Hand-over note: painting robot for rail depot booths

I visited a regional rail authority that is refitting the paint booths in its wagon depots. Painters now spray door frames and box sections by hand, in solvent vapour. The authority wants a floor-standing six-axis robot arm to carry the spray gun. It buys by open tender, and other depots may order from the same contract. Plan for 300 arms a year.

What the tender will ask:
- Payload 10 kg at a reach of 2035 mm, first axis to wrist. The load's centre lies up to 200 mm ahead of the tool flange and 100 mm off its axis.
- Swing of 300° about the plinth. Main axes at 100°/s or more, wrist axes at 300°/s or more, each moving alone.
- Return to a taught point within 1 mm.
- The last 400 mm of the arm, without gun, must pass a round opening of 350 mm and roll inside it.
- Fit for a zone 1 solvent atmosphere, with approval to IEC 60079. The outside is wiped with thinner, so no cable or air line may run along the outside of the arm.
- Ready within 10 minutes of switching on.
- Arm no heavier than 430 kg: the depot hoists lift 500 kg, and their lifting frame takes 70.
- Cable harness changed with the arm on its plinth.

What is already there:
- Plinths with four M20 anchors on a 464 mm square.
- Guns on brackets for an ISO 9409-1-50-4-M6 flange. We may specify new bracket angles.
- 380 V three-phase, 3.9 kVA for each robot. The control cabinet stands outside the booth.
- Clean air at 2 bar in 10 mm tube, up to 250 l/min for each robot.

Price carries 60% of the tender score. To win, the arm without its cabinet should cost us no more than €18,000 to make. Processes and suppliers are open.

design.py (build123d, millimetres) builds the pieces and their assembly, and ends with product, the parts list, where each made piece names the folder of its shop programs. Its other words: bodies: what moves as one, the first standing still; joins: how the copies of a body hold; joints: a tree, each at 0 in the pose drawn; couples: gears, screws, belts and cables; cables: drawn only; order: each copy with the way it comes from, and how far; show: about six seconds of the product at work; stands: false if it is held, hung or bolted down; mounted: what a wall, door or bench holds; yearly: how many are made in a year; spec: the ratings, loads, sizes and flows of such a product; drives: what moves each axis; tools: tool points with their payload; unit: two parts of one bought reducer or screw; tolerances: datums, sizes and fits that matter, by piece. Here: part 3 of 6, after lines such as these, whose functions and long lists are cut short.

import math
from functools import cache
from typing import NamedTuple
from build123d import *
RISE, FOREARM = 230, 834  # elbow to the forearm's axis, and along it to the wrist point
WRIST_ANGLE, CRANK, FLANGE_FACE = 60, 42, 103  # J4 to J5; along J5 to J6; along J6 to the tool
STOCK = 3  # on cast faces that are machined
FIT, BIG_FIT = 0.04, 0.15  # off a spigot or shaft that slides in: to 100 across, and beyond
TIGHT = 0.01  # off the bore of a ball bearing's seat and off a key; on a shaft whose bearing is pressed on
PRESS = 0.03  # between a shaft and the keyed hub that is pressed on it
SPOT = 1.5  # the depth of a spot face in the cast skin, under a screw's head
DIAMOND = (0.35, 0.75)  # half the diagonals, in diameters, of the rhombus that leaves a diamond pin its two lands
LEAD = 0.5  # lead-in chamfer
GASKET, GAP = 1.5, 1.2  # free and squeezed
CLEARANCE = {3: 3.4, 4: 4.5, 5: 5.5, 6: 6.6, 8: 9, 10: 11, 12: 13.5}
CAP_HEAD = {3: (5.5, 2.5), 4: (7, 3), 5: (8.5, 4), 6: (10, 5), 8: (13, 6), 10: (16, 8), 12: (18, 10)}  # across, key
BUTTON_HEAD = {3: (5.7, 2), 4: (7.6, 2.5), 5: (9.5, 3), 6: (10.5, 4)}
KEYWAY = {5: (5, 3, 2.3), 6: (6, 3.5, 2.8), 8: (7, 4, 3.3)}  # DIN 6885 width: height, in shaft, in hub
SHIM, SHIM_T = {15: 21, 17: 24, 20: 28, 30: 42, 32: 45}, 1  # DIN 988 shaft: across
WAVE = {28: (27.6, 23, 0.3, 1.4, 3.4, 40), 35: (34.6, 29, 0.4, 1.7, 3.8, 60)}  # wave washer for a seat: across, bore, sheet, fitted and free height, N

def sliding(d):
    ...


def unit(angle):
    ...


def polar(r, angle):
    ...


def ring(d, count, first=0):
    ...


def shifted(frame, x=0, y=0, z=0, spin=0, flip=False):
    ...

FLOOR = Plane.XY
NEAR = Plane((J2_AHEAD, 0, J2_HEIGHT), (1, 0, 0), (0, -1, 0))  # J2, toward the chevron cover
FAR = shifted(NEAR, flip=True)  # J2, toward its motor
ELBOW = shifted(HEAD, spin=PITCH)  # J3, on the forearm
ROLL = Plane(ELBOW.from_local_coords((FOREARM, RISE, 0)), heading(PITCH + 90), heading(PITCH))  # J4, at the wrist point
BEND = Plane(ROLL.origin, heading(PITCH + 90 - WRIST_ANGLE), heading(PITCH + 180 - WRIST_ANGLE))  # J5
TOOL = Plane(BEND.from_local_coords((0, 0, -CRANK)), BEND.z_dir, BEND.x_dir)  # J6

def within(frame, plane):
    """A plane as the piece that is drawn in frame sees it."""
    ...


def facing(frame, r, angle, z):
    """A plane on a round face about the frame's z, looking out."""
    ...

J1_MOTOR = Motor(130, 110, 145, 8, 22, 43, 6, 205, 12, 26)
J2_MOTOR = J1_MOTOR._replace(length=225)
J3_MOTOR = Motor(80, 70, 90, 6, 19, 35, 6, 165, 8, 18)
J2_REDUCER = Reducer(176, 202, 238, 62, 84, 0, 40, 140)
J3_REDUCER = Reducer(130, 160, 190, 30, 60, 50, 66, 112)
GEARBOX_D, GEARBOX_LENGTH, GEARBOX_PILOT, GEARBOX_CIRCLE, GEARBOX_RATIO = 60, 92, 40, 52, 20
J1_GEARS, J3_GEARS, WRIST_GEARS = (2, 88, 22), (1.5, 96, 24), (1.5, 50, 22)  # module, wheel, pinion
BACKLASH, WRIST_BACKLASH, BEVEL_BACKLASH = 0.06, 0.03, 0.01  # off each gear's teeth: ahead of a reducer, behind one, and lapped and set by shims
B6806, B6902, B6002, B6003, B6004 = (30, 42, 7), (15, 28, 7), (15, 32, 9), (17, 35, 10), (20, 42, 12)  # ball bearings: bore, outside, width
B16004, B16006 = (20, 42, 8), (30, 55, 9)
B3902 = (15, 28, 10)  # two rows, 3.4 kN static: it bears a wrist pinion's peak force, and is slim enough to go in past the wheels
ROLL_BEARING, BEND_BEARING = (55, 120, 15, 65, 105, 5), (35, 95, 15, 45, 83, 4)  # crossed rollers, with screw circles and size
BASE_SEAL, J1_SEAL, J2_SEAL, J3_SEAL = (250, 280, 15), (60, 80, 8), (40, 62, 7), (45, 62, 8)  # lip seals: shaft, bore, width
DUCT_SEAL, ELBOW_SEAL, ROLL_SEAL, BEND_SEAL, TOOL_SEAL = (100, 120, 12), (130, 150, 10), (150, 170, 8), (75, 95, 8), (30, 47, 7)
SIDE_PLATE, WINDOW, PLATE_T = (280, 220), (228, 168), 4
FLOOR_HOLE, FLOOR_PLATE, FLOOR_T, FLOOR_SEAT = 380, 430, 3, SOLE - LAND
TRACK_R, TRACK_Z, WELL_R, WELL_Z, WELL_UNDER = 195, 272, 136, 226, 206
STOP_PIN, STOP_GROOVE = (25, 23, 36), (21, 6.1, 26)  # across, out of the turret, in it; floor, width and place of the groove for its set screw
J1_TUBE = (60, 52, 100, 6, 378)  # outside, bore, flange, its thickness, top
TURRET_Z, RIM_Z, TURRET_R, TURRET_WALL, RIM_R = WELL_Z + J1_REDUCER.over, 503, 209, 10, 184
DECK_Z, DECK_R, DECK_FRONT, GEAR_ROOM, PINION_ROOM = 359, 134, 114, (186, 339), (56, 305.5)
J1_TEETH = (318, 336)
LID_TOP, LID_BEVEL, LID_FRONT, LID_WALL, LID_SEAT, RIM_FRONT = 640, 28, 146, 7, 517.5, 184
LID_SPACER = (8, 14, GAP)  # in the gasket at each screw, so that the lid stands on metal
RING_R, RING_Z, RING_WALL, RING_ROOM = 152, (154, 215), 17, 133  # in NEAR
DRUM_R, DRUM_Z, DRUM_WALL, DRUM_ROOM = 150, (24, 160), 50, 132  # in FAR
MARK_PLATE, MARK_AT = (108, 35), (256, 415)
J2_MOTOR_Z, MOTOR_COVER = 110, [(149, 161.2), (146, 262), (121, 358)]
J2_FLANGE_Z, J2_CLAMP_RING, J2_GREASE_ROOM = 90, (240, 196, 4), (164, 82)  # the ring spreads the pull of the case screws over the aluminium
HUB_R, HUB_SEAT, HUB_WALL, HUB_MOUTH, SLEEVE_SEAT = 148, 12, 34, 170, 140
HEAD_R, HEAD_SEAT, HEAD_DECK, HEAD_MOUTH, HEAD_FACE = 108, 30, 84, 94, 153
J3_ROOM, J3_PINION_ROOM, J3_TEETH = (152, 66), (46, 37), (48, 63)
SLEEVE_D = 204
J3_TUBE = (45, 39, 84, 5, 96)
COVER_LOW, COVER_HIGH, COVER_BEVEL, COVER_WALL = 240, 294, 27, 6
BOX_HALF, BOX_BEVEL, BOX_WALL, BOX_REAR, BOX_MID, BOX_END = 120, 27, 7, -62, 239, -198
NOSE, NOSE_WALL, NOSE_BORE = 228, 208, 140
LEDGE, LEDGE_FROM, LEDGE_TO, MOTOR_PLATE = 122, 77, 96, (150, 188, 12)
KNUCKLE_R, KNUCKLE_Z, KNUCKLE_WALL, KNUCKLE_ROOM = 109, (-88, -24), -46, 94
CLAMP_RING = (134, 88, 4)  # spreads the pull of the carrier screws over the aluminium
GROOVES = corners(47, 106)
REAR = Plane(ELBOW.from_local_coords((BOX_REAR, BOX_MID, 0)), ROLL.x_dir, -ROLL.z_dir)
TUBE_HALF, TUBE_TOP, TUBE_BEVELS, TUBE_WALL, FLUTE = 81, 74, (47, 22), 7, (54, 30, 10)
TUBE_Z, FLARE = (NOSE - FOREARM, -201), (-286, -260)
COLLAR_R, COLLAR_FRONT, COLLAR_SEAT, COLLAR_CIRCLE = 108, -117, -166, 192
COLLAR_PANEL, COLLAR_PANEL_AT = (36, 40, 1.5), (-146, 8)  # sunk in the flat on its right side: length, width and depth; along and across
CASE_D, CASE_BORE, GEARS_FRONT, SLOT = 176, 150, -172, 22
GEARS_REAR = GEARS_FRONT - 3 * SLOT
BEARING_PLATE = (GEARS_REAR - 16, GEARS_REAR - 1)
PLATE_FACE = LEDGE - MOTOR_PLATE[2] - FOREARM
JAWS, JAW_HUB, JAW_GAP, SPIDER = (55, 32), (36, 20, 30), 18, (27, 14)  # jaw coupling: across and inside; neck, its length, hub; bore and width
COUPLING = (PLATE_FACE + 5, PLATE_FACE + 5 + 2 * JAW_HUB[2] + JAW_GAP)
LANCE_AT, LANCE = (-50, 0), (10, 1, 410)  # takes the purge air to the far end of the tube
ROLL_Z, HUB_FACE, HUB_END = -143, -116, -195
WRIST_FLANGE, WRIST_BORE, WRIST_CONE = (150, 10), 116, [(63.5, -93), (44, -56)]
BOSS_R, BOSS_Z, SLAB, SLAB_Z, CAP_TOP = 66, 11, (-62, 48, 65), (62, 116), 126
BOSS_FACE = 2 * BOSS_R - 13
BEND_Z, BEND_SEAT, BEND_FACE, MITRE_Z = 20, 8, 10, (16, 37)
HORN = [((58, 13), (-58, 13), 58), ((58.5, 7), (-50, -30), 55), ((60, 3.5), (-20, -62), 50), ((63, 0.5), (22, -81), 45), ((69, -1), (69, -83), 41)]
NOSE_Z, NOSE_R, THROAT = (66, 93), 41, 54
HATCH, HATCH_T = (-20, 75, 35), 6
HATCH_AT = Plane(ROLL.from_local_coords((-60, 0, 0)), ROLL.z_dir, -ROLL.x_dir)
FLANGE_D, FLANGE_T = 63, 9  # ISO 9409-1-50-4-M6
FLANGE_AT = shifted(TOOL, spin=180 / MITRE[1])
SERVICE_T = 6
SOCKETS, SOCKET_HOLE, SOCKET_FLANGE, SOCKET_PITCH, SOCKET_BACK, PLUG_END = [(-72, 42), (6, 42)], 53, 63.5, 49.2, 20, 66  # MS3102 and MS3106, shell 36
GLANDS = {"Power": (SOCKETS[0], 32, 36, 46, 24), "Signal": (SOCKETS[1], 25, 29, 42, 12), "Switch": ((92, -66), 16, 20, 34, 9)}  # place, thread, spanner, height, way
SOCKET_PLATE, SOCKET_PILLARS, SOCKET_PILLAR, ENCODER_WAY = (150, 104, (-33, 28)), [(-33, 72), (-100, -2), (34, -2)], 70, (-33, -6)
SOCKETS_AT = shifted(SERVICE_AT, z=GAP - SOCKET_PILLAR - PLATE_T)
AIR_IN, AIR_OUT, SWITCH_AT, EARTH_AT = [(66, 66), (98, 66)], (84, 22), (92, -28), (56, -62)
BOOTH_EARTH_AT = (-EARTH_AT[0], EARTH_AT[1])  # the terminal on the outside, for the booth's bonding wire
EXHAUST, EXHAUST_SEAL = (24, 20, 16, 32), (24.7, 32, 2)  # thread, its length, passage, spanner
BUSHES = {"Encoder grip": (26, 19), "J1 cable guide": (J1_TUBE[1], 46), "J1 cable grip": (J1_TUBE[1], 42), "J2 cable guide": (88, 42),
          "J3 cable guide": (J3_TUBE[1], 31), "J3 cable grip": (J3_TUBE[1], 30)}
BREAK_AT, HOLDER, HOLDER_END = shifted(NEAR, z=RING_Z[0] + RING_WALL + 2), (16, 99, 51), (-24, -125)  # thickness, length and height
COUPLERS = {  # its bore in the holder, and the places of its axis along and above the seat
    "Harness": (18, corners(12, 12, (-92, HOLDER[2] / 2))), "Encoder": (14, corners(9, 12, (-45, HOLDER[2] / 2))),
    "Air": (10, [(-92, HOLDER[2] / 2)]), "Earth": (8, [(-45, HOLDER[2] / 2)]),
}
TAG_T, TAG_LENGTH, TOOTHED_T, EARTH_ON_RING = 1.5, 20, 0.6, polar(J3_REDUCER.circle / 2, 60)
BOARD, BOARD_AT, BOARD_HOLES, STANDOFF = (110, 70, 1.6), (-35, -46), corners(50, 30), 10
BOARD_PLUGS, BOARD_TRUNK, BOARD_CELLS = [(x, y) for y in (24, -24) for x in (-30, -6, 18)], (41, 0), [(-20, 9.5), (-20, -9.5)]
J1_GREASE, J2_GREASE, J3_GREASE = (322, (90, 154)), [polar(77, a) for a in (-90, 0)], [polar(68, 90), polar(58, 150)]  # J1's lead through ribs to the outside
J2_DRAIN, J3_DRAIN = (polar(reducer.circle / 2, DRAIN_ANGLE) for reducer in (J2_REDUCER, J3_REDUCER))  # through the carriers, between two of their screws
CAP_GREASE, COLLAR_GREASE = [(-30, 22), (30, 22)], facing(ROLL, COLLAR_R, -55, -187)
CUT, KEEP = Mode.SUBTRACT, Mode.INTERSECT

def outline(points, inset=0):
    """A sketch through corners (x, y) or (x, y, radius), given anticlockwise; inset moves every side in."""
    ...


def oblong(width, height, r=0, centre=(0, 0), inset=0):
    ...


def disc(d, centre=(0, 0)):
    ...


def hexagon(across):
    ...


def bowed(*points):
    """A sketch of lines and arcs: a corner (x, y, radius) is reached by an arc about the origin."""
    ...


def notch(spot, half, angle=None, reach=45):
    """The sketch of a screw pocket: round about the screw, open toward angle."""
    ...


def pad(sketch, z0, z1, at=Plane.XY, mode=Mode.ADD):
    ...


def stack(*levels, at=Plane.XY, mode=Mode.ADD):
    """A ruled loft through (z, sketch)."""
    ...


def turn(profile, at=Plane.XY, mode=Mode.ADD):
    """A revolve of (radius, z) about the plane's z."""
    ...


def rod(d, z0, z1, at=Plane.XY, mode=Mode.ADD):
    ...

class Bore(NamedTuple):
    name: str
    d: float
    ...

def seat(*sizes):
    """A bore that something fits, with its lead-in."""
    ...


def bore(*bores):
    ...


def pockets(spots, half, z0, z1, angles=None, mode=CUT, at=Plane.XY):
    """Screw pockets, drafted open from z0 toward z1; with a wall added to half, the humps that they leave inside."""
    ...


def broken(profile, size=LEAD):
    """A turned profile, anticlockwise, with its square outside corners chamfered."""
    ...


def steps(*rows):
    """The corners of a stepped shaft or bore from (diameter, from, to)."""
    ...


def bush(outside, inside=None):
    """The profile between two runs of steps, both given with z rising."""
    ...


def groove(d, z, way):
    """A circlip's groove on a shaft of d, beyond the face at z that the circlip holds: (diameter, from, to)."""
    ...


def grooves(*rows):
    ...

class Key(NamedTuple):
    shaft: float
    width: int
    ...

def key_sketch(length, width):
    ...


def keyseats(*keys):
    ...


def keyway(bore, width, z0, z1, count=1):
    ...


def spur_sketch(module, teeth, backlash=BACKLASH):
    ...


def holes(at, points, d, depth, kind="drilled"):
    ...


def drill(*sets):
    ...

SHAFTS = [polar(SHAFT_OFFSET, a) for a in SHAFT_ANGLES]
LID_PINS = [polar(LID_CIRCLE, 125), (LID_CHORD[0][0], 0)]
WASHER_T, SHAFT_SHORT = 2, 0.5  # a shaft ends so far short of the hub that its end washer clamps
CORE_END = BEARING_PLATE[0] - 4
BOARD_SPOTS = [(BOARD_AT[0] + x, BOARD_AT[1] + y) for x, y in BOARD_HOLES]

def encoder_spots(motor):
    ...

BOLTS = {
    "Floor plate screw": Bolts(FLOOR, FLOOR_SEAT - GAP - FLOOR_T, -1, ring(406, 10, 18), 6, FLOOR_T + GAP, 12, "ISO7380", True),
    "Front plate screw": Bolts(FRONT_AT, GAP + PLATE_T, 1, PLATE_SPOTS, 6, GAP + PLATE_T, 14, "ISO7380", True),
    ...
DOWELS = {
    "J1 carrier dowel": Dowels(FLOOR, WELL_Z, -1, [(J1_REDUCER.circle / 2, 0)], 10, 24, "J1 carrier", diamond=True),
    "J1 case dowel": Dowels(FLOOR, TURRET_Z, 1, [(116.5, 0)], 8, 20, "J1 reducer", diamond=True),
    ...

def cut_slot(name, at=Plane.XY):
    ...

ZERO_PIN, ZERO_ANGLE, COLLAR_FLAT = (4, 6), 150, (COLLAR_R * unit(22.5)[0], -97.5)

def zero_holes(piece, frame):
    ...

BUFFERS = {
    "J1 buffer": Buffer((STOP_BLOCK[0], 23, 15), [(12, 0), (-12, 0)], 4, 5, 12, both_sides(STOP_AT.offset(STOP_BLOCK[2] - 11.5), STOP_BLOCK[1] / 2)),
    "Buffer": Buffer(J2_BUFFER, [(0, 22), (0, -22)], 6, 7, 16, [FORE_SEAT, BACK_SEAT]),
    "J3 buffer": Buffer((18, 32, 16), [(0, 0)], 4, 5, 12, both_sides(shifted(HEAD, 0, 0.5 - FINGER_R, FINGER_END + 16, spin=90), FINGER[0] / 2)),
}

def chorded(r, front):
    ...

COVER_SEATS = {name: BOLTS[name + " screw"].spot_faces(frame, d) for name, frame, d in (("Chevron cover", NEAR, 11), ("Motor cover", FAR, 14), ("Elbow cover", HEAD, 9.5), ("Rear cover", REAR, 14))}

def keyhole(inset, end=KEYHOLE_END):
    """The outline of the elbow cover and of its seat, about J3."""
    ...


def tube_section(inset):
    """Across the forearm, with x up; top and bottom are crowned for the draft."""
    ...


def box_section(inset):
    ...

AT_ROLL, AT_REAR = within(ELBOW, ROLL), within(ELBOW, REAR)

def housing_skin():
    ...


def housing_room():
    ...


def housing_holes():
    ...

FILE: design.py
HOUSING_BORES = [
    seat("forearm tube", NOSE_BORE, NOSE - FOREARM, NOSE - 7 - FOREARM, AT_ROLL), Bore("spot face for the clamp ring", CLAMP_RING[0] + 6, KNUCKLE_WALL - STOCK - 1, KNUCKLE_WALL),
    seat("guard tube", J3_TUBE[0], KNUCKLE_WALL, KNUCKLE_Z[1] + 1), seat("J3 carrier", J3_REDUCER.carrier, KNUCKLE_Z[1], HEAD_SEAT - J3_REDUCER.over),
]


def ledge_seat(side):
    return oblong(84, 56, 11, (18, side * (LEDGE_TO - 28)))


def make_elbow_housing():
    with BuildPart() as housing:
        add(housing_skin())
        add(housing_room(), mode=CUT)
        pad(box_section(-6), 0, STOCK, AT_REAR, CUT)
        for side in (1, -1):
            pad(ledge_seat(side), LEDGE - STOCK - FOREARM, LEDGE - FOREARM, AT_ROLL, CUT)
        pad(tube_section(-3), NOSE - FOREARM, NOSE + STOCK - FOREARM, AT_ROLL, CUT)
        rod(2 * KNUCKLE_R + 4, KNUCKLE_Z[0] - STOCK, KNUCKLE_Z[0], mode=CUT)
        bore(*HOUSING_BORES)
        drill(*housing_holes())
    return housing.part


GROOVE_WAYS = [math.copysign(90, y) for x, y in GROOVES]


def rear_cover_form(wall, foot):
    end = BOX_REAR - BOX_END
    stack((foot, box_section(wall)), (end - 20 - wall * 0.4, box_section(wall + 3.5)), (end - wall, box_section(19 + wall * 0.4)))


@cache
def rear_cover_skin():
    with BuildPart() as skin:
        rear_cover_form(0, GAP - STOCK)
        pockets(GROOVES, 14, BOLTS["Rear cover screw"].z + SPOT, BOX_REAR - BOX_END + 1, GROOVE_WAYS)
    return skin.part


@cache
def rear_cover_room():
    with BuildPart() as room:
        rear_cover_form(COVER_WALL, 10)
        pad(box_section(14), -STOCK, 11)
        pockets(GROOVES, 14 + COVER_WALL, -STOCK - 1, BOX_REAR - BOX_END, GROOVE_WAYS)
    return room.part


def make_rear_cover():
    with BuildPart() as cover:
        add(rear_cover_skin())
        add(rear_cover_room(), mode=CUT)
        pad(box_section(-3), -STOCK, GAP, mode=CUT)
        drill(BOLTS["Rear cover screw"].clear_from_joint(REAR, GAP), COVER_SEATS["Rear cover"])
    return cover.part


def collar_outline():
    """Round above, five flats below."""
    low = [polar(COLLAR_R, a) for a in (120, 157.5)]
    return bowed((*polar(COLLAR_R, 75), COLLAR_R), *low, (low[1][0] - 1.2, 0), *[(x, -y) for x, y in low[::-1]], polar(COLLAR_R, -75))


def flutes(wall):
    """The long recess in each side of the tube."""
    mouth, floor, deep = FLUTE
    z0, z1 = TUBE_Z[0] + 4 - wall, FLARE[0] - 4 + wall
    for side in (1, -1):
        at = Plane((0, 0, (z0 + z1) / 2), (1, 0, 0), (0, side, 0))
        stack((TUBE_HALF - deep - wall, oblong(2 * floor + wall, z1 - z0 - 24, 6)), (TUBE_HALF + 1 - wall, oblong(2 * mouth + wall, z1 - z0, 10)),
              (TUBE_HALF + 2, oblong(2 * mouth + wall + 1, z1 - z0 + 1, 10)), at=at, mode=CUT)


@cache
def tube_skin():
    with BuildPart() as skin:
        pad(collar_outline(), FLARE[0], TUBE_Z[1] + STOCK)
        turn([(0, FLARE[0]), (TUBE_TOP - 2, FLARE[0]), (COLLAR_R + 2, FLARE[1]), (COLLAR_R + 2, 0), (0, 0)], mode=KEEP)
        pad(outline([(-TUBE_HALF + 2, FLARE[0] - 6), (-COLLAR_R, FLARE[0] + 72), (-130, FLARE[0] - 6)]), -120, 120, Plane.XZ, CUT)
        pad(tube_section(0), TUBE_Z[0] - 6 - STOCK, FLARE[1])
        flutes(0)
    return skin.part


@cache
def tube_room():
    with BuildPart() as room:
        pad(tube_section(TUBE_WALL), TUBE_Z[0] + 24, FLARE[0] + 6)
        flutes(TUBE_WALL - 1)
        r = CASE_D / 2 - STOCK
        turn([(0, FLARE[0] - 10), (65, FLARE[0] - 10), (68, FLARE[0] + 4), (r, BEARING_PLATE[0] - 4), (r, TUBE_Z[1] + STOCK + 1), (0, TUBE_Z[1] + STOCK + 1)])
        rod(NOSE_BORE - 9, TUBE_Z[0] - 7 - STOCK, TUBE_Z[0] + 25)
    return room.part


def tube_holes():
    return [BOLTS[n].tapped(ROLL) for n in ("Tube screw", "Collar screw")] + [DOWELS["Tube dowel"].mates(ROLL), DOWELS["Collar dowel"].seats(ROLL)]


TUBE_BORES = [seat("collar", CASE_D, TUBE_Z[1], BEARING_PLATE[0] - 2)]


def make_forearm_tube():
    with BuildPart() as tube:
        add(tube_skin())
        add(tube_room(), mode=CUT)
        r, end = sliding(NOSE_BORE) / 2, TUBE_Z[0] - 6
        turn([(0, end - STOCK), (120, end - STOCK), (120, TUBE_Z[0]), (r, TUBE_Z[0]), (r, end + LEAD), (r - LEAD, end), (0, end)], mode=CUT)
        rod(2 * COLLAR_R + 4, TUBE_Z[1], TUBE_Z[1] + STOCK, mode=CUT)
        bore(*TUBE_BORES)
        drill(*tube_holes())
    return tube.part


# ---- Wrist
ROLL_IN_BEND, TOOL_IN_BEND, HATCH_IN_BEND = (within(BEND, plane) for plane in (ROLL, TOOL, HATCH_AT))


def slab_outline(inset=0, rear=SLAB[0]):
    _, front, half = SLAB
    side = [(BOSS_R + 1, 26, 45), (front, 48, 14), (front, half), (rear, half)]
    return outline(side + [(p[0], -p[1], *p[2:]) for p in side[::-1]], inset)


@cache
def wrist_body_skin():
    with BuildPart() as skin:
        flange, face = WRIST_FLANGE[0] / 2, HUB_FACE + WRIST_FLANGE[1]
        turn([(0, HUB_FACE - STOCK), (flange, HUB_FACE - STOCK), (flange, face), (WRIST_CONE[0][0], face + 1), *WRIST_CONE, (0, WRIST_CONE[1][1] + 1)], ROLL_IN_BEND)
        turn([(0, BOSS_Z - STOCK), (BOSS_R - 8, BOSS_Z - STOCK), (BOSS_R - 6, BOSS_Z + 26), (BOSS_R - 1, BOSS_Z + 29), (BOSS_R, SLAB_Z[0] + 2), (0, SLAB_Z[0] + 2)])
        stack((SLAB_Z[0], slab_outline(5)), (SLAB_Z[0] + 7, slab_outline()), (SLAB_Z[1] + STOCK, slab_outline()))
        rod(300, SLAB_Z[1] + STOCK, 200, mode=CUT)
    return skin.part


@cache
def wrist_body_room():
    with BuildPart() as room:
        r = WRIST_BORE / 2
        turn([(0, HUB_FACE - STOCK - 1), (r - 2, HUB_FACE - STOCK - 1), (r - 2, HUB_FACE + 3), (r, HUB_FACE + 5), (r, -93), (42, -62.5), (40, -61), (0, -61)], ROLL_IN_BEND)
        seat_r, shoulder = BEND_BEARING[1] / 2 - STOCK, BEND_Z + BEND_BEARING[2] - STOCK
        turn([(0, BOSS_Z - STOCK - 1), (seat_r, BOSS_Z - STOCK - 1), (seat_r, shoulder), (34, shoulder), (34, 50), (42, 52), (r, 78), (r, SLAB_Z[1] - 10), (r - 2, SLAB_Z[1] - 8), (r - 2, SLAB_Z[1] + STOCK + 1), (0, SLAB_Z[1] + STOCK + 1)])
    return room.part


def wrist_body_holes():
    screws = BOLTS["Wrist body screw"]
    return [screws.clear_from_joint(BEND), screws.holes(BEND, -12, 10, 12, "counterbored"), *[BOLTS[n].tapped(BEND) for n in ("Wrist cap screw", "J5 ring screw")],
            DOWELS["Wrist body dowel"].mates(BEND), DOWELS["Wrist cap dowel"].seats(BEND), *zero_holes("Wrist body", BEND)]


WRIST_BORES = [
    seat("J4 hub", WRIST_BORE, HUB_FACE, HUB_FACE + 6, ROLL_IN_BEND), seat("cap", WRIST_BORE, SLAB_Z[1], SLAB_Z[1] - 11),
    seat("J5 bearing", BEND_BEARING[1], BOSS_Z, BEND_Z + BEND_BEARING[2]), Bore("relief over the inner ring", 73, BEND_Z + BEND_BEARING[2], 53),
]


def make_wrist_body():
    with BuildPart() as body:
        add(wrist_body_skin())
        add(wrist_body_room(), mode=CUT)
        rod(240, SLAB_Z[1], SLAB_Z[1] + STOCK, mode=CUT)
        rod(BOSS_FACE, -60, BOSS_Z, mode=CUT)
        rod(WRIST_FLANGE[0] + 20, HUB_FACE - STOCK - 1, HUB_FACE, ROLL_IN_BEND, CUT)
        bore(*WRIST_BORES)
        cut_slot("Wrist body dowel", ROLL_IN_BEND)
        drill(*wrist_body_holes())
    return body.part


def hatch_outline(inset=0):
    return oblong(HATCH[1] - HATCH[0], 2 * HATCH[2], 4, ((HATCH[0] + HATCH[1]) / 2, 0), inset)


@cache
def hand_skin():
    with BuildPart() as skin:
        sections = []
        for inner, outer, half in HORN:
            a, b = Vector(inner[0], 0, inner[1]), Vector(outer[0], 0, outer[1])
            at = Plane((a + b) / 2, a - b, (a - b).cross(Vector(0, 1, 0)))
            sections.append(at * Face(Wire([Edge.make_ellipse((a - b).length / 2, half)])))
        loft(sections)
        pad(hatch_outline(), -34, STOCK, HATCH_IN_BEND)
    return skin.part


@cache
def hand_room():
    with BuildPart() as room:
        rod(THROAT - 2 * STOCK, -125, -8 - STOCK)
        rod(THROAT - 2 * STOCK, 0, NOSE_Z[0] + STOCK + 1, TOOL_IN_BEND)
    return room.part


def hand_holes():
    return [BOLTS["J5 hub screw"].clear(BEND, BEND_SEAT + 8), *[BOLTS[n].tapped(BEND) for n in ("Nose screw", "Hatch screw")], DOWELS["Hand dowel"].mates(BEND), *zero_holes("Hand", BEND)]


CROSS_FOOT = MITRE_Z[1] + SHIM_T - CRANK  # the low face of the bearing behind the mitre gear
HAND_BORES = [
    Bore("flange of the J5 hub", BEND_SEAL[0] + 1, BEND_FACE, BEND_SEAT), Bore("way of the mitre gear", 28, BEND_SEAT, -12), seat("bearing", B6002[1] - TIGHT, BEND_SEAT, CROSS_FOOT),
    Bore("throat", THROAT, -105, -8), seat("nose", THROAT, NOSE_Z[0], 14, TOOL_IN_BEND),
]


def make_hand():
    with BuildPart() as hand:
        add(hand_skin())
        add(hand_room(), mode=CUT)
        rod(150, BEND_FACE, BEND_FACE + 10, mode=CUT)
        rod(110, NOSE_Z[0], NOSE_Z[0] + 10, TOOL_IN_BEND, CUT)
        pad(hatch_outline(-6), 0, STOCK + 5, HATCH_IN_BEND, CUT)
        bore(*HAND_BORES)
        drill(*hand_holes())
    return hand.part


# ---- Turned pieces. Each profile is (radius, z), anticlockwise.
def turned(profile, *drilled, keys=(), cut=()):
    with BuildPart() as piece:
        turn(broken(profile))
        grooves(*cut)
        keyseats(*keys)
        drill(*drilled)
    return piece.part


# Shims set each bevel gear's depth in its mesh. Wave washers press on the sliding outer rings, and take up the length of each stack.
HOLLOW_D, CORE_D, CORE_TAIL, CROSS_D, PINION_BORE, SHAFT_TAIL = B6806[0], B16004[0], B6003[0], B6002[0], B3902[0], 16
HUB_BEARING, CORE_BEARING, CROSS_BEARING = HUB_FACE + 3 - B16006[2], -95, 110  # the low faces of the bearings there
WHEELS = [(GEARS_FRONT - 18, GEARS_FRONT + 10), (HUB_END - 18, HUB_END), (CORE_END + B6003[2] + SHIM_T, GEARS_REAR + 20)]  # J4, J6, J5 over their hubs
J5_GEAR_Z, CROSS_GEAR_Z, CORE_GEAR_Z = (50, 74), (84, CROSS_BEARING - SHIM_T), (CORE_BEARING + B16004[2], -64)
HOLLOW_Z, CROSS_Z = (GEARS_FRONT - 2 * SLOT - 1, CORE_BEARING + B16004[2] - 1), (MITRE_Z[0] + SHAFT_SHORT - CRANK, 120)
# The hollow shaft ends in a head that holds the core shaft's bearing, so the force of the J5 mesh does not pass through the gear
# on it. That is a ring, pressed on up to the shoulder, which closes the bearing's seat to a push fit
HOLLOW_HEAD, HOLLOW_SHOULDER, HOLLOW_NECK = 50, (55, HUB_BEARING + B16006[2] + SHIM_T, -107), CORE_BEARING - 4

SHAFT_Z = (COUPLING[1] - JAW_HUB[2] + SHAFT_SHORT, GEARS_FRONT + B3902[2] + 2.5)
TOOL_BEARINGS = (MITRE_Z[1] + SHIM_T, 70)
FLANGE_SPACER = (TOOL_BEARINGS[0] + B6004[2], TOOL_BEARINGS[1])  # keeps the end screw's pull off the balls
CORE_SEAT = CORE_END + B6003[2] + WAVE[B6003[1]][3]
# At the rated torques, with the differential's share, no key bears more than 100 MPa, a pair counted as one and a half; only those
# of the core shaft would, and its hubs are pressed on as well.
KEYS = {
    "J4 hub": [Key(50, 8, 20, sum(WHEELS[0]) / 2 + 2)],
    "Hollow shaft": [Key(HOLLOW_D, 5, 16, sum(WHEELS[1]) / 2), Key(HOLLOW_HEAD, 5, 10, HOLLOW_SHOULDER[2] + 5.5, 2)],
    "Core shaft": [Key(CORE_TAIL, 5, 28, sum(WHEELS[2]) / 2, 2), Key(CORE_D, 6, 20, sum(CORE_GEAR_Z) / 2, 2)],
    "J5 hub": [Key(32, 6, 20, sum(J5_GEAR_Z) / 2, 2)],
    "Cross shaft": [Key(CROSS_D, 5, 18, sum(MITRE_Z) / 2 - CRANK, 2), Key(CROSS_D, 5, 20, sum(CROSS_GEAR_Z) / 2, 2)],
    "Tool flange": [Key(CROSS_D, 5, 18, sum(MITRE_Z) / 2, 2)],
    "Drive shaft": [Key(SHAFT_TAIL, 5, 25, COUPLING[1] - JAW_HUB[2] / 2), Key(PINION_BORE, 5, 3 * SLOT - 2, GEARS_FRONT - 1.5 * SLOT, 2)],
}
PROFILES = {
    "J1 guard tube": bush([(J1_TUBE[2], WELL_UNDER - J1_TUBE[3], WELL_UNDER), (sliding(J1_TUBE[0]), WELL_UNDER, J1_TUBE[4])], [(J1_TUBE[1], WELL_UNDER - J1_TUBE[3], J1_TUBE[4])]),
    "J3 guard tube": bush([(J3_TUBE[2], KNUCKLE_WALL - J3_TUBE[3], KNUCKLE_WALL), (sliding(J3_TUBE[0]), KNUCKLE_WALL, J3_TUBE[4])], [(J3_TUBE[1], KNUCKLE_WALL - J3_TUBE[3], J3_TUBE[4])]),
    "Cable sleeve": bush([(sliding(HUB_MOUTH), SLEEVE_SEAT - 4, SLEEVE_SEAT), (SLEEVE_D, SLEEVE_SEAT, SLEEVE_SEAT + 4), (DUCT_SEAL[0], SLEEVE_SEAT + 4, RING_Z[0] + RING_WALL)], [(BUSHES["J2 cable guide"][0], SLEEVE_SEAT - 4, RING_Z[0] + RING_WALL)]),
    "J2 motor flange": bush([(J2_REDUCER.flange, J2_REDUCER.over - HUB_SEAT, J2_FLANGE_Z), (J2_CLAMP_RING[1] - 1, J2_FLANGE_Z, J2_FLANGE_Z + 3), (176, J2_FLANGE_Z + 3, J2_MOTOR_Z)],
                            [(J2_REDUCER.body, J2_REDUCER.over - HUB_SEAT, 78), (J2_GREASE_ROOM[0], 78, J2_GREASE_ROOM[1]), (46, J2_GREASE_ROOM[1], 96),
                             (J2_SEAL[1], 96, J2_MOTOR_Z - 5), (J2_MOTOR.pilot, J2_MOTOR_Z - 5, J2_MOTOR_Z)]),
    "Knuckle cover": [(0, KNUCKLE_Z[0] - 12), (KNUCKLE_R - 5, KNUCKLE_Z[0] - 12), (KNUCKLE_R - 2, KNUCKLE_Z[0] - 9), (KNUCKLE_R - 2, KNUCKLE_Z[0] - GAP),
                      (KNUCKLE_ROOM - 3, KNUCKLE_Z[0] - GAP), (KNUCKLE_ROOM - 3, KNUCKLE_Z[0] - 7), (0, KNUCKLE_Z[0] - 7)],
    "Stop pin": bush([(sliding(STOP_PIN[0]), -STOP_PIN[1], STOP_PIN[2])]),
    "Shaft spacer": bush([(19, 0, SLOT)], [(PINION_BORE + 0.2, 0, SLOT)]),
    "Flange spacer": bush([(25, *FLANGE_SPACER)], [(B6004[0] + 0.2, *FLANGE_SPACER)]),
    "Drive shaft": bush([(SHAFT_TAIL, SHAFT_Z[0], COUPLING[1]), (20, COUPLING[1], GEARS_REAR - B3902[2]), (PINION_BORE + TIGHT, GEARS_REAR - B3902[2], SHAFT_Z[1])]),
    "J4 hub": bush([(50, HUB_END, WHEELS[0][1]), (sliding(ROLL_BEARING[0]), WHEELS[0][1], ROLL_Z + 15), (76, ROLL_Z + 15, HUB_FACE - 10), (ROLL_SEAL[0], HUB_FACE - 10, HUB_FACE), (sliding(WRIST_BORE), HUB_FACE, HUB_FACE + 3)],
                   [(B6806[1] - TIGHT, HUB_END, HUB_END + 7), (38, HUB_END + 7, HUB_BEARING - 1.5), (48, HUB_BEARING - 1.5, HUB_BEARING), (B16006[1] - TIGHT, HUB_BEARING, HUB_FACE + 3)]),
    "Hollow shaft": bush([(HOLLOW_D + TIGHT, HOLLOW_Z[0], HOLLOW_SHOULDER[1]), HOLLOW_SHOULDER, (HOLLOW_HEAD + PRESS, HOLLOW_SHOULDER[2], HOLLOW_Z[1])],
                         [(CORE_D + 1, HOLLOW_Z[0], HOLLOW_NECK), (HOLLOW_D, HOLLOW_NECK, CORE_BEARING - SHIM_T), (B16004[1] + PRESS, CORE_BEARING - SHIM_T, HOLLOW_Z[1])]),
    "Core shaft": bush([(CORE_TAIL, CORE_END + SHAFT_SHORT, WHEELS[2][1]), (CORE_D + TIGHT, WHEELS[2][1], CORE_BEARING - 3), (24, CORE_BEARING - 3, CORE_BEARING), (CORE_D + TIGHT, CORE_BEARING, CORE_GEAR_Z[1])]),
    "J5 hub": bush([(B6002[1] - FIT, CROSS_FOOT + B6002[2], BEND_SEAT), (BEND_SEAL[0], BEND_SEAT, BEND_Z - 1), (57, BEND_Z - 1, BEND_Z), (sliding(BEND_BEARING[0]), BEND_Z, J5_GEAR_Z[0] - SHIM_T),
                    (32, J5_GEAR_Z[0] - SHIM_T, J5_GEAR_Z[1] + 5.5)], [(27, CROSS_FOOT + B6002[2], BEND_SEAT - 1), (20, BEND_SEAT - 1, J5_GEAR_Z[1] + 5.5)]),
    "Cross shaft": bush([(CROSS_D, CROSS_Z[0], CROSS_FOOT + B6002[2]), (18, CROSS_FOOT + B6002[2], CROSS_GEAR_Z[0] - SHIM_T), (CROSS_D + TIGHT, CROSS_GEAR_Z[0] - SHIM_T, CROSS_Z[1])]),
    "Nose": bush([(sliding(THROAT), TOOL_BEARINGS[0], NOSE_Z[0]), (2 * NOSE_R, *NOSE_Z)],
                 [(B6004[1] - TIGHT, TOOL_BEARINGS[0], FLANGE_SPACER[0]), (37, *FLANGE_SPACER), (B6004[1] - TIGHT, TOOL_BEARINGS[1], NOSE_Z[1] - 8), (TOOL_SEAL[1], NOSE_Z[1] - 8, NOSE_Z[1])]),
    "Tool flange": steps((CROSS_D, MITRE_Z[0] + SHAFT_SHORT, MITRE_Z[1] + 0.3), (B6004[0] + TIGHT, MITRE_Z[1] + 0.3, TOOL_BEARINGS[1] + 12), (TOOL_SEAL[0], TOOL_BEARINGS[1] + 12, FLANGE_FACE - FLANGE_T),
                         (FLANGE_D, FLANGE_FACE - FLANGE_T, FLANGE_FACE)) + [(31.5 / 2, FLANGE_FACE), (31.5 / 2, FLANGE_FACE - 6), (0, FLANGE_FACE - 6), (0, MITRE_Z[0] + SHAFT_SHORT)],
    "Collar": bush([(sliding(CASE_D), BEARING_PLATE[1], TUBE_Z[1]), (2 * COLLAR_R + 2, TUBE_Z[1], COLLAR_FRONT - 5), (184, COLLAR_FRONT - 5, COLLAR_FRONT)],
                   [(CASE_BORE, BEARING_PLATE[1], GEARS_FRONT), (68, GEARS_FRONT, ROLL_Z - 8), (92, ROLL_Z - 8, ROLL_Z), (ROLL_BEARING[1], ROLL_Z, COLLAR_FRONT - 10), (ROLL_SEAL[1], COLLAR_FRONT - 10, COLLAR_FRONT)]),
    "Bearing plate": bush([(50, CORE_END - 1, BEARING_PLATE[0]), (CASE_D - 0.5, *BEARING_PLATE), (sliding(CASE_BORE), BEARING_PLATE[1], GEARS_REAR + 1)],
                          [(B6003[1] + TIGHT, CORE_END - 1, CORE_SEAT), (30, CORE_SEAT, GEARS_REAR + 1)]),
}
GROOVED = {
    "Stop pin": [(STOP_GROOVE[0], STOP_GROOVE[2] - STOP_GROOVE[1] / 2, STOP_GROOVE[2] + STOP_GROOVE[1] / 2)],
    "Drive shaft": [groove(PINION_BORE, GEARS_FRONT + B3902[2], 1)],
    "J4 hub": [groove(50, WHEELS[0][0], -1)],
    "Hollow shaft": [groove(HOLLOW_D, WHEELS[1][0], -1)],
    "J5 hub": [groove(32, J5_GEAR_Z[1] + SHIM_T, 1)],
    "Cross shaft": [groove(CROSS_D, CROSS_BEARING + 7, 1)],
}
SEAL_LANDS = {  # the wrist's lips run on these, which are induction-hardened; then all fits of the piece are ground
    "J4 hub": (ROLL_SEAL[0], HUB_FACE - 10, HUB_FACE), "J5 hub": (BEND_SEAL[0], BEND_SEAT, BEND_Z - 1), "Tool flange": (TOOL_SEAL[0], TOOL_BEARINGS[1] + 12, FLANGE_FACE - FLANGE_T),
}
TOOL_FACE, J2_FACE = Plane.XY.offset(FLANGE_FACE), Plane.XY.offset(J2_MOTOR_Z)
DRILLED = {
    "J1 guard tube": [BOLTS["J1 tube screw"].clear(FLOOR)],
    "J3 guard tube": [BOLTS["J3 tube screw"].clear(ELBOW)],
    "Cable sleeve": [BOLTS["Sleeve screw"].clear(NEAR)],
    "J2 motor flange": [BOLTS["J2 case screw"].clear(FAR, J2_FLANGE_Z + HUB_SEAT - J2_REDUCER.over, J2_CLAMP_RING[2]), BOLTS["J2 motor screw"].tapped(FAR),
                        holes(J2_FACE, J2_GREASE, 8, 10, "tapped"), holes(J2_FACE, J2_GREASE, 6, J2_MOTOR_Z - J2_GREASE_ROOM[1])],
    "Stop pin": [holes(shifted(Plane.XY, z=-STOP_PIN[1], flip=True), [(0, 0)], 8, 10, "tapped")],  # for a puller
    "Knuckle cover": [BOLTS["Knuckle cover screw"].clear(ELBOW, 4), BOLTS["Knuckle cover screw"].sunk(ELBOW, 6.8)],
    "Drive shaft": [BOLTS["Drive shaft screw"]._replace(points=[(0, 0)]).tapped(ROLL)],
    "Core shaft": [BOLTS["Core shaft screw"].tapped(ROLL)],
    "J4 hub": [BOLTS["J4 hub screw"].clear(ROLL), BOLTS["Wrist body screw"].tapped(ROLL, 10), DOWELS["Wrist body dowel"].seats(ROLL)],
    "J5 hub": [BOLTS["J5 hub screw"].clear(BEND, BEND_Z - BEND_SEAT, BEND_SEAT + 8), DOWELS["Hand dowel"].seats(BEND)],
    "Cross shaft": [BOLTS["Cross shaft screw"].tapped(BEND)],
    "Nose": [BOLTS["Nose screw"].clear(TOOL), BOLTS["Nose screw"].sunk(TOOL, 5), *zero_holes("Nose", TOOL)],
    "Tool flange": [holes(TOOL_FACE, ring(50, 4, 45), 6, FLANGE_T, "tapped through"), holes(TOOL_FACE, [(25, 0)], 6, FLANGE_T, "reamed"), BOLTS["Flange shaft screw"].tapped(FLANGE_AT)],
    "Collar": [BOLTS["Collar screw"].clear(ROLL), BOLTS["J4 ring screw"].tapped(ROLL), BOLTS["Bearing plate screw"].tapped(ROLL), DOWELS["Collar dowel"].mates(ROLL),
               DOWELS["Bearing plate dowel"].seats(ROLL), holes(within(ROLL, COLLAR_GREASE), [(0, 0)], 8, COLLAR_R - CASE_BORE / 2 + 1, "tapped through"), *zero_holes("Collar", ROLL)],
    "Bearing plate": [BOLTS["Bearing plate screw"].clear(ROLL), BOLTS["Bearing plate screw"].sunk(ROLL, 6), DOWELS["Bearing plate dowel"].mates(ROLL, BEARING_PLATE[1] - BEARING_PLATE[0])],
}


def lathe_piece(name):
    return turned(PROFILES[name], *DRILLED.get(name, ()), keys=KEYS.get(name, ()), cut=GROOVED.get(name, ()))


def make_j1_guard_tube():
    return lathe_piece("J1 guard tube")


def make_j3_guard_tube():
    return lathe_piece("J3 guard tube")


def make_cable_sleeve():
    return lathe_piece("Cable sleeve")


def make_j2_motor_flange():
    return lathe_piece("J2 motor flange")


def make_knuckle_cover():
    return lathe_piece("Knuckle cover")


def make_shaft_spacer():
    return lathe_piece("Shaft spacer")


def make_flange_spacer():
    return lathe_piece("Flange spacer")


def make_drive_shaft():
    return lathe_piece("Drive shaft")


def make_j4_hub():
    return lathe_piece("J4 hub")


def make_hollow_shaft():
    return lathe_piece("Hollow shaft")


def make_core_shaft():
    return lathe_piece("Core shaft")


def make_j5_hub():
    return lathe_piece("J5 hub")


def make_cross_shaft():
    return lathe_piece("Cross shaft")


def make_nose():
    return lathe_piece("Nose")


def make_tool_flange():
    return lathe_piece("Tool flange")


def make_stop_pin():
    return lathe_piece("Stop pin")


def make_purge_lance():
    across, wall, length = LANCE
    with BuildPart() as lance:
        turn(bush([(across, 0, length)], [(across - 2 * wall, 0, length)]))
    return lance.part


def pinion_bearings(d, mouth, floor, relief):
    spots = [shifted(Plane.XY, *spot) for spot in SHAFTS]
    return [Bore("relief for the inner ring", 23, mouth, relief, at) for at in spots] + [seat("pinion bearing", d, mouth, floor, at) for at in spots]


COLLAR_BORES = pinion_bearings(B3902[1] + TIGHT, GEARS_FRONT, GEARS_FRONT + B3902[2] + WAVE[B3902[1]][3], SHAFT_Z[1] + 0.5)
PLATE_BORES = pinion_bearings(B3902[1] - TIGHT, GEARS_REAR + 1, GEARS_REAR - B3902[2], BEARING_PLATE[0] - 0.5)
COLLAR_SIDE = facing(Plane.XY, COLLAR_FLAT[0], -COLLAR_FLAT[1], COLLAR_PANEL_AT[0])


def collar_panel():
    return oblong(*COLLAR_PANEL[:2], 4.5, (0, COLLAR_PANEL_AT[1]))


def collar_pockets():
    return [notch(spot, 9, reach=32) for spot in BOLTS["Collar screw"].points]


def make_collar():
    with BuildPart() as collar:
        turn(broken(PROFILES["Collar"]))
        pad(collar_outline(), BEARING_PLATE[0], 0, mode=KEEP)
        for pocket in collar_pockets():
            pad(pocket, COLLAR_SEAT, COLLAR_FRONT, mode=CUT)
        pad(collar_panel(), -COLLAR_PANEL[2], 1, COLLAR_SIDE, CUT)
        bore(*COLLAR_BORES)
        drill(*DRILLED["Collar"])
    return collar.part


def make_bearing_plate():
    with BuildPart() as plate:
        turn(broken(PROFILES["Bearing plate"]))
        pad(DOWELS["Bearing plate dowel"].slot(), *BEARING_PLATE[:2], mode=CUT)
        bore(*PLATE_BORES)
        drill(*DRILLED["Bearing plate"])
    return plate.part


# ---- Spur gears
class Gear(NamedTuple):
    module: float
    teeth: int
    face: tuple  # of the teeth, from and to
    hub: float
    ends: tuple
    bore: float
    key: int
    backlash: float = BACKLASH
    keys: int = 1

    def blank(self, rim=0):
        tip = self.module * (self.teeth + 2) + rim
        rows = [(self.hub, self.ends[0], self.face[0]), (tip, *self.face), (self.hub, self.face[1], self.ends[1])]
        return bush([row for row in rows if row[2] > row[1]], [(self.bore, *self.ends)])


def wrist_wheel(slot, hub, bore, key, keys=1):
    middle = GEARS_FRONT - SLOT * (slot + 0.5)
    return Gear(*WRIST_GEARS[:2], (middle - 7, middle + 7), hub, WHEELS[slot], bore, key, WRIST_BACKLASH, keys)


GEARS = {
    "J1 pinion": Gear(J1_GEARS[0], J1_GEARS[2], (DECK_Z - J1_TEETH[1] - 2, DECK_Z - J1_TEETH[0] + 2), 36, (6, J1_MOTOR.reach), J1_MOTOR.shaft, J1_MOTOR.key),
    "J3 pinion": Gear(J3_GEARS[0], J3_GEARS[2], (HEAD_DECK - J3_TEETH[1] - 2, J3_MOTOR.reach), 30, (6, J3_MOTOR.reach), J3_MOTOR.shaft, J3_MOTOR.key),
    "Wrist pinion": Gear(WRIST_GEARS[0], WRIST_GEARS[2], (3, SLOT - 3), 22.5, (0, SLOT), PINION_BORE, 5, WRIST_BACKLASH, 2),
    "J4 wheel": wrist_wheel(0, 64, 50, 8),
    "J6 wheel": wrist_wheel(1, 37, HOLLOW_D, 5),
    "J5 wheel": wrist_wheel(2, 28, CORE_TAIL - PRESS, 5, 2),
}


def spur_gear(name):
    gear = GEARS[name]
    with BuildPart() as piece:
        turn(broken(gear.blank(), 0.3))
        pad(disc(gear.module * (gear.teeth + 4)) - spur_sketch(gear.module, gear.teeth, gear.backlash), *gear.face, mode=CUT)
        keyway(gear.bore, gear.key, *gear.ends, gear.keys)
    return piece.part


def make_j1_pinion():
    return spur_gear("J1 pinion")


def make_j3_pinion():
    return spur_gear("J3 pinion")


def make_wrist_pinion():
    return spur_gear("Wrist pinion")


def make_j4_wheel():
    return spur_gear("J4 wheel")


def make_j6_wheel():
    return spur_gear("J6 wheel")


def make_j5_wheel():
    return spur_gear("J5 wheel")


# ---- Milled pieces
def motor_plate_outline():
    return oblong(MOTOR_PLATE[0], MOTOR_PLATE[1], 20, (13, 0))


def motor_plate_holes():
    return [BOLTS["Motor plate screw"].clear_from_joint(ROLL), BOLTS["Gearbox screw"].clear(ROLL), DOWELS["Motor plate dowel"].mates(ROLL, MOTOR_PLATE[2]),
            holes(Plane.XY.offset(PLATE_FACE + MOTOR_PLATE[2]), [LANCE_AT], 12, MOTOR_PLATE[2], "tapped through")]


GEARBOX_BORES = [seat("gearbox", GEARBOX_PILOT, PLATE_FACE, PLATE_FACE + MOTOR_PLATE[2] + 0.5, shifted(Plane.XY, *spot)) for spot in SHAFTS]


def make_motor_plate():
    with BuildPart() as plate:
        pad(motor_plate_outline(), PLATE_FACE, PLATE_FACE + MOTOR_PLATE[2])
        pad(DOWELS["Motor plate dowel"].slot(), PLATE_FACE, PLATE_FACE + MOTOR_PLATE[2], mode=CUT)
        bore(*GEARBOX_BORES)
        drill(*motor_plate_holes())
    return plate.part


CAP_SPIGOT, CAP_BEVEL = SLAB_Z[1] - 6, 3
CAP_REAR, CAP_REAR_BEVEL = SLAB[0] + 1, 8  # lets the cap lift off its bearing past the collar
CAP_BORES = [Bore("relief for the circlip", 23, CAP_SPIGOT, CROSS_Z[1] + 1), seat("bearing", B6902[1] + TIGHT, CAP_SPIGOT, CROSS_BEARING + B6902[2] + WAVE[B6902[1]][3])]


def wrist_cap_holes():
    return [BOLTS["Wrist cap screw"].clear(BEND), BOLTS["Wrist cap screw"].sunk(BEND, 6), holes(Plane.XY.offset(CAP_TOP), CAP_GREASE, 8, CAP_TOP - CAP_SPIGOT, "tapped through"),
            DOWELS["Wrist cap dowel"].mates(BEND)]


def cap_outline(inset=0):
    return slab_outline(inset, CAP_REAR)


def make_wrist_cap():
    with BuildPart() as cap:
        pad(cap_outline(), SLAB_Z[1], CAP_TOP)
        chamfer(cap.edges().group_by(Axis.Z)[-1], CAP_BEVEL)
        pad(outline([(CAP_REAR, CAP_TOP - CAP_REAR_BEVEL), (CAP_REAR + CAP_REAR_BEVEL, CAP_TOP), (CAP_REAR, CAP_TOP)]), -SLAB[2], SLAB[2], Plane.XZ, CUT)
        turn(broken(bush([(sliding(WRIST_BORE), CAP_SPIGOT, SLAB_Z[1] + 1)])))
        cut_slot("Wrist cap dowel")
        bore(*CAP_BORES)
        drill(*wrist_cap_holes())
    return cap.part


def hatch_holes():
    return [BOLTS["Hatch screw"].clear(HATCH_AT), BOLTS["Hatch screw"].sunk(HATCH_AT, 4)]


def make_hatch():
    with BuildPart() as hatch:
        pad(hatch_outline(), 0, HATCH_T)
        drill(*hatch_holes())
    return hatch.part


def holder_sketch():
    return oblong(*HOLDER[:2], centre=(HOLDER_END[0], HOLDER_END[1] + HOLDER[1] / 2))


def holder_holes():
    front = Plane.YZ.offset(HOLDER_END[0] + HOLDER[0] / 2)
    return [BOLTS["Harness socket screw"].clear(BREAK_AT), *[holes(front, spots, d, HOLDER[0]) for d, spots in COUPLERS.values()]]


def make_coupler_holder():
    """Its soft bores grip the sockets, which are pushed in and out by hand"""
    with BuildPart() as holder:
        pad(holder_sketch(), 0, HOLDER[2])
        drill(*holder_holes())
    return holder.part


# ---- Flat pieces: (thickness, sketch)
def pierced(sketch, *cuts):
    return (sketch - list(cuts)).face()


def screw_holes(name, d=None):
    return [disc(d or CLEARANCE[BOLTS[name].d], p) for p in BOLTS[name].points]


def lid_gasket_sketch():
    return pierced(chorded(TURRET_R - 1.5, LID_FRONT - 1.5), chorded(RIM_R + 1, LID_FRONT - 24), *screw_holes("Lid screw", LID_SPACER[1] + 0.5), *[disc(CLEARANCE[8], p) for p in LID_PINS])


def elbow_gasket_sketch():
    opening = (disc(2 * HEAD_MOUTH + 1) + oblong(117, 191, 40, (0, -150))).face()
    return pierced(keyhole(0.8), opening, *screw_holes("Elbow cover screw"))


def rear_gasket_sketch():
    opening = pierced(box_section(13), *[notch(p, 9, way) for p, way in zip(GROOVES, GROOVE_WAYS)])
    return pierced(box_section(1), opening, *screw_holes("Rear cover screw"))


FLATS = {
    "Floor plate": (FLOOR_T, lambda: pierced(disc(FLOOR_PLATE), *screw_holes("Floor plate screw"))),
    "Front plate": (PLATE_T, lambda: pierced(oblong(*SIDE_PLATE, 6), *screw_holes("Front plate screw"))),
    "Connector plate": (SERVICE_T, lambda: pierced(oblong(*SIDE_PLATE, 6), *screw_holes("Front plate screw"), *[disc(d + 0.5, p) for p, d, *_ in GLANDS.values()],
                                                   *[disc(12.5, p) for p in (*AIR_IN, SWITCH_AT)], disc(EXHAUST[0] + 0.5, AIR_OUT))),
    "Socket plate": (PLATE_T, lambda: pierced(oblong(*SOCKET_PLATE[:2], 6, SOCKET_PLATE[2]), *screw_holes("Socket plate screw"), *[disc(SOCKET_HOLE, p) for p in SOCKETS],
                                              disc(BUSHES["Encoder grip"][0], ENCODER_WAY))),
    "Clamp ring": (CLAMP_RING[2], lambda: pierced(disc(CLAMP_RING[0]), disc(CLAMP_RING[1]), *screw_holes("J3 carrier screw"), disc(CLEARANCE[5], EARTH_ON_RING), disc(CLEARANCE[8], J3_DRAIN))),
    "J2 clamp ring": (J2_CLAMP_RING[2], lambda: pierced(disc(J2_CLAMP_RING[0]), disc(J2_CLAMP_RING[1]), *screw_holes("J2 case screw"))),
    "Mark plate": (PLATE_T, lambda: pierced(oblong(*MARK_PLATE, 2), *screw_holes("Mark plate screw"))),
    "Guide plate": (PLATE_T, lambda: pierced(outline([(38, 0, 36), (0, 76, 7), (-38, 0, 36), (0, -76, 7)]), disc(J1_TUBE[1]), *screw_holes("Guide plate screw"))),
    "Pinion washer": (3, lambda: pierced(disc(26), disc(CLEARANCE[6]))),
    "Mitre washer": (WASHER_T, lambda: pierced(disc(21), disc(CLEARANCE[5]))),  # it ends the core shaft and holds the couplings' hubs too
    "Floor gasket": (GASKET, lambda: pierced(disc(FLOOR_PLATE - 2), disc(FLOOR_HOLE + 2), *screw_holes("Floor plate screw"))),
    "Plate gasket": (GASKET, lambda: pierced(oblong(*SIDE_PLATE, 6, inset=1), oblong(*WINDOW, 16, inset=-1), *screw_holes("Front plate screw"))),
    "Lid gasket": (GASKET, lid_gasket_sketch),
    "Chevron gasket": (GASKET, lambda: pierced(disc(2 * RING_R - 4), disc(2 * RING_ROOM + 2), *screw_holes("Chevron cover screw"))),
    "Motor cover gasket": (GASKET, lambda: pierced(disc(2 * DRUM_R - 4), disc(2 * DRUM_ROOM + 2), *screw_holes("Motor cover screw"))),
    "Elbow gasket": (GASKET, elbow_gasket_sketch),
    "Knuckle gasket": (GASKET, lambda: pierced(disc(2 * KNUCKLE_R - 5), disc(2 * KNUCKLE_ROOM + 2), *screw_holes("Knuckle cover screw"))),
    "Rear gasket": (GASKET, rear_gasket_sketch),
}


def flat_piece(name, *drilled):
    thickness, sketch = FLATS[name]
    face = sketch()
    with BuildPart() as piece:
        pad(face, 0, thickness)
        drill(*drilled)
    return piece.part


def connector_plate_holes():
    top = Plane.XY.offset(SERVICE_T)
    return [holes(top, BOARD_SPOTS, CLEARANCE[3], SERVICE_T), holes(top, [EARTH_AT, BOOTH_EARTH_AT, *SOCKET_PILLARS], 5, SERVICE_T, "tapped through")]


def socket_plate_holes():
    return [BOLTS["Socket screw"].tapped(SOCKETS_AT, PLATE_T)]


def make_floor_plate():
    return flat_piece("Floor plate")


def make_front_plate():
    return flat_piece("Front plate")


def make_connector_plate():
    return flat_piece("Connector plate", *connector_plate_holes())


def make_mark_plate():
    return flat_piece("Mark plate")


def make_guide_plate():
    return flat_piece("Guide plate")


def make_pinion_washer():
    return flat_piece("Pinion washer")


def make_mitre_washer():
    return flat_piece("Mitre washer")


def make_floor_gasket():
    return flat_piece("Floor gasket")


def make_plate_gasket():
    return flat_piece("Plate gasket")


def make_lid_gasket():
    return flat_piece("Lid gasket")


def make_chevron_gasket():
    return flat_piece("Chevron gasket")


def make_motor_cover_gasket():
    return flat_piece("Motor cover gasket")


def make_elbow_gasket():
    return flat_piece("Elbow gasket")


def make_knuckle_gasket():
    return flat_piece("Knuckle gasket")


def make_rear_gasket():
    return flat_piece("Rear gasket")


def make_socket_plate():
    return flat_piece("Socket plate", *socket_plate_holes())


def make_clamp_ring():
    return flat_piece("Clamp ring")


def make_j2_clamp_ring():
    return flat_piece("J2 clamp ring")


def make_battery_board():
    with BuildPart() as board:
        pad(oblong(*BOARD[:2]), 0, BOARD[2])
        top, pegs = Plane.XY.offset(BOARD[2]), [(x - 23.2 * k, y + 6 * k) for x, y in BOARD_CELLS for k in (1, -1)]  # of the AA cell holders
        drill(holes(top, BOARD_HOLES, 3.2, BOARD[2]), holes(top, pegs, 2.6, BOARD[2]))
    return board.part


# ---- Bought parts
@cache
def make_screw(kind, d, length):
    with BuildPart() as screw:
        if kind == "ISO4762":
            (across, key), top = CAP_HEAD[d], d
            head = [(across / 2, 0), (across / 2, 0.9 * top), (across / 2 - 0.1 * d, top)]
        else:
            (across, key), top = BUTTON_HEAD[d], 0.55 * d
            head = [(across / 2, 0), (across / 2, 0.15 * top), (0.45 * across, 0.45 * top), (0.35 * across, 0.8 * top), (0.24 * across, top)]
        turn([(0, -length), (0.4 * d, -length), (d / 2, 0.1 * d - length), (d / 2, 0), *head, (0, top)])
        pad(hexagon(key), 0.45 * top, top, mode=CUT)
    return screw.part


def screws(name):
    bolts = BOLTS[name]
    return [place * make_screw(bolts.kind, bolts.d, bolts.length) for place in bolts.places()]


def buffer_screws(name):
    buffer = BUFFERS[name]
    return [place * make_screw("ISO7380", buffer.screw, buffer.length) for at in buffer.seats for place in buffer.bolts(at).places()]


def make_plug(d=8, length=None):
    end = -(length or d)
    with BuildPart() as plug:
        turn([(0, end), (d / 2 - 0.6, end), (d / 2, end + 0.6), (d / 2, 0), (0, 0)])
        pad(hexagon(d / 2), -3 * d / 8, 0, mode=CUT)
    return plug.part


def make_diamond_pin(d, length):
    """The shank is p6, so that the pin cannot turn, and the head g6; an undercut parts them"""
    x, y = (k * d for k in DIAMOND)
    with BuildPart() as pin:
        turn(broken(bush([(d + 2 * TIGHT, 0, length / 2 - 1), (d - 1, length / 2 - 1, length / 2), (d - TIGHT, length / 2, length)])))
        pad(disc(2 * d) - outline([(x, 0), (0, y), (-x, 0), (0, -y)]), length / 2, length, mode=CUT)
    return pin.part


def dowels(name):
    pins = DOWELS[name]
    return each(pins.places(), make_diamond_pin(pins.d, pins.length) if pins.diamond else turned(bush([(pins.d + TIGHT, 0, pins.length)])))


def make_ring(bore, across, thickness):
    """A shim, spacer or serrated washer; the washer's ribs are left out"""
    with BuildPart() as washer:
        turn(bush([(across, 0, thickness)], [(bore + 0.1, 0, thickness)]))
    return washer.part


def make_wave_washer(seat):
    across, bore, sheet, height = WAVE[seat][:4]
    wave = (height - sheet) / 2
    rims = [Edge.make_spline([(*polar(d / 2, a), wave + wave * unit(3 * a)[0]) for a in range(0, 360, 10)], periodic=True) for d in (bore, across)]
    with BuildPart() as washer:
        extrude(Face.make_surface_from_curves(*rims), amount=sheet, dir=(0, 0, 1))
    return washer.part

def eased(rows, play=0.2):
    """The room in which a run of steps turns."""
    ends = [rows[0][1] - play] + [a[2] + math.copysign(play, a[0] - b[0]) for a, b in zip(rows, rows[1:])] + [rows[-1][2] + play]
    return [(row[0] + 2 * play, z0, z1) for row, z0, z1 in zip(rows, ends, ends[1:])]


def fitted_key(shaft, width, z0, z1):
    pad(key_sketch(z1 - z0, width - TIGHT), 0, KEYWAY[width][0], Plane(Key(shaft, width, z1 - z0, (z0 + z1) / 2).at(Plane.XY)[0]))


def rotor_steps(motor):
    """The stub for the encoder, brake disc, magnets, and the shaft between and beyond them."""
    neck, at = motor.shaft + 6, [-motor.length * k for k in (0.92, 0.78, 0.72, 0.66, 0.5, 0.16)]
    across = [9, neck, 0.7 * motor.frame, neck, 0.55 * motor.frame, neck]
    return [*zip(across, at, at[1:] + [6]), (motor.shaft - TIGHT, 6, motor.reach - 0.5)]


def plug_mouth(motor, side):
    """Where the power lead (1) and the encoder lead (-1) enter their plugs."""
    return (motor.frame + motor.plug) / 2 + 1, side * (motor.plug / 2 + 2), (-0.7 if side > 0 else -0.89) * motor.length


def plug_housing(motor, side):
    x, y, z = plug_mouth(motor, side)
    pad(oblong(0.25 * motor.frame + motor.plug, motor.plug, 3, (x - motor.frame / 8, y)), z - 0.095 * motor.length, z)


def encoder_threads(motor):
    return holes(shifted(Plane.XY, z=-0.8 * motor.length, flip=True), encoder_spots(motor), 3, 7, "tapped")
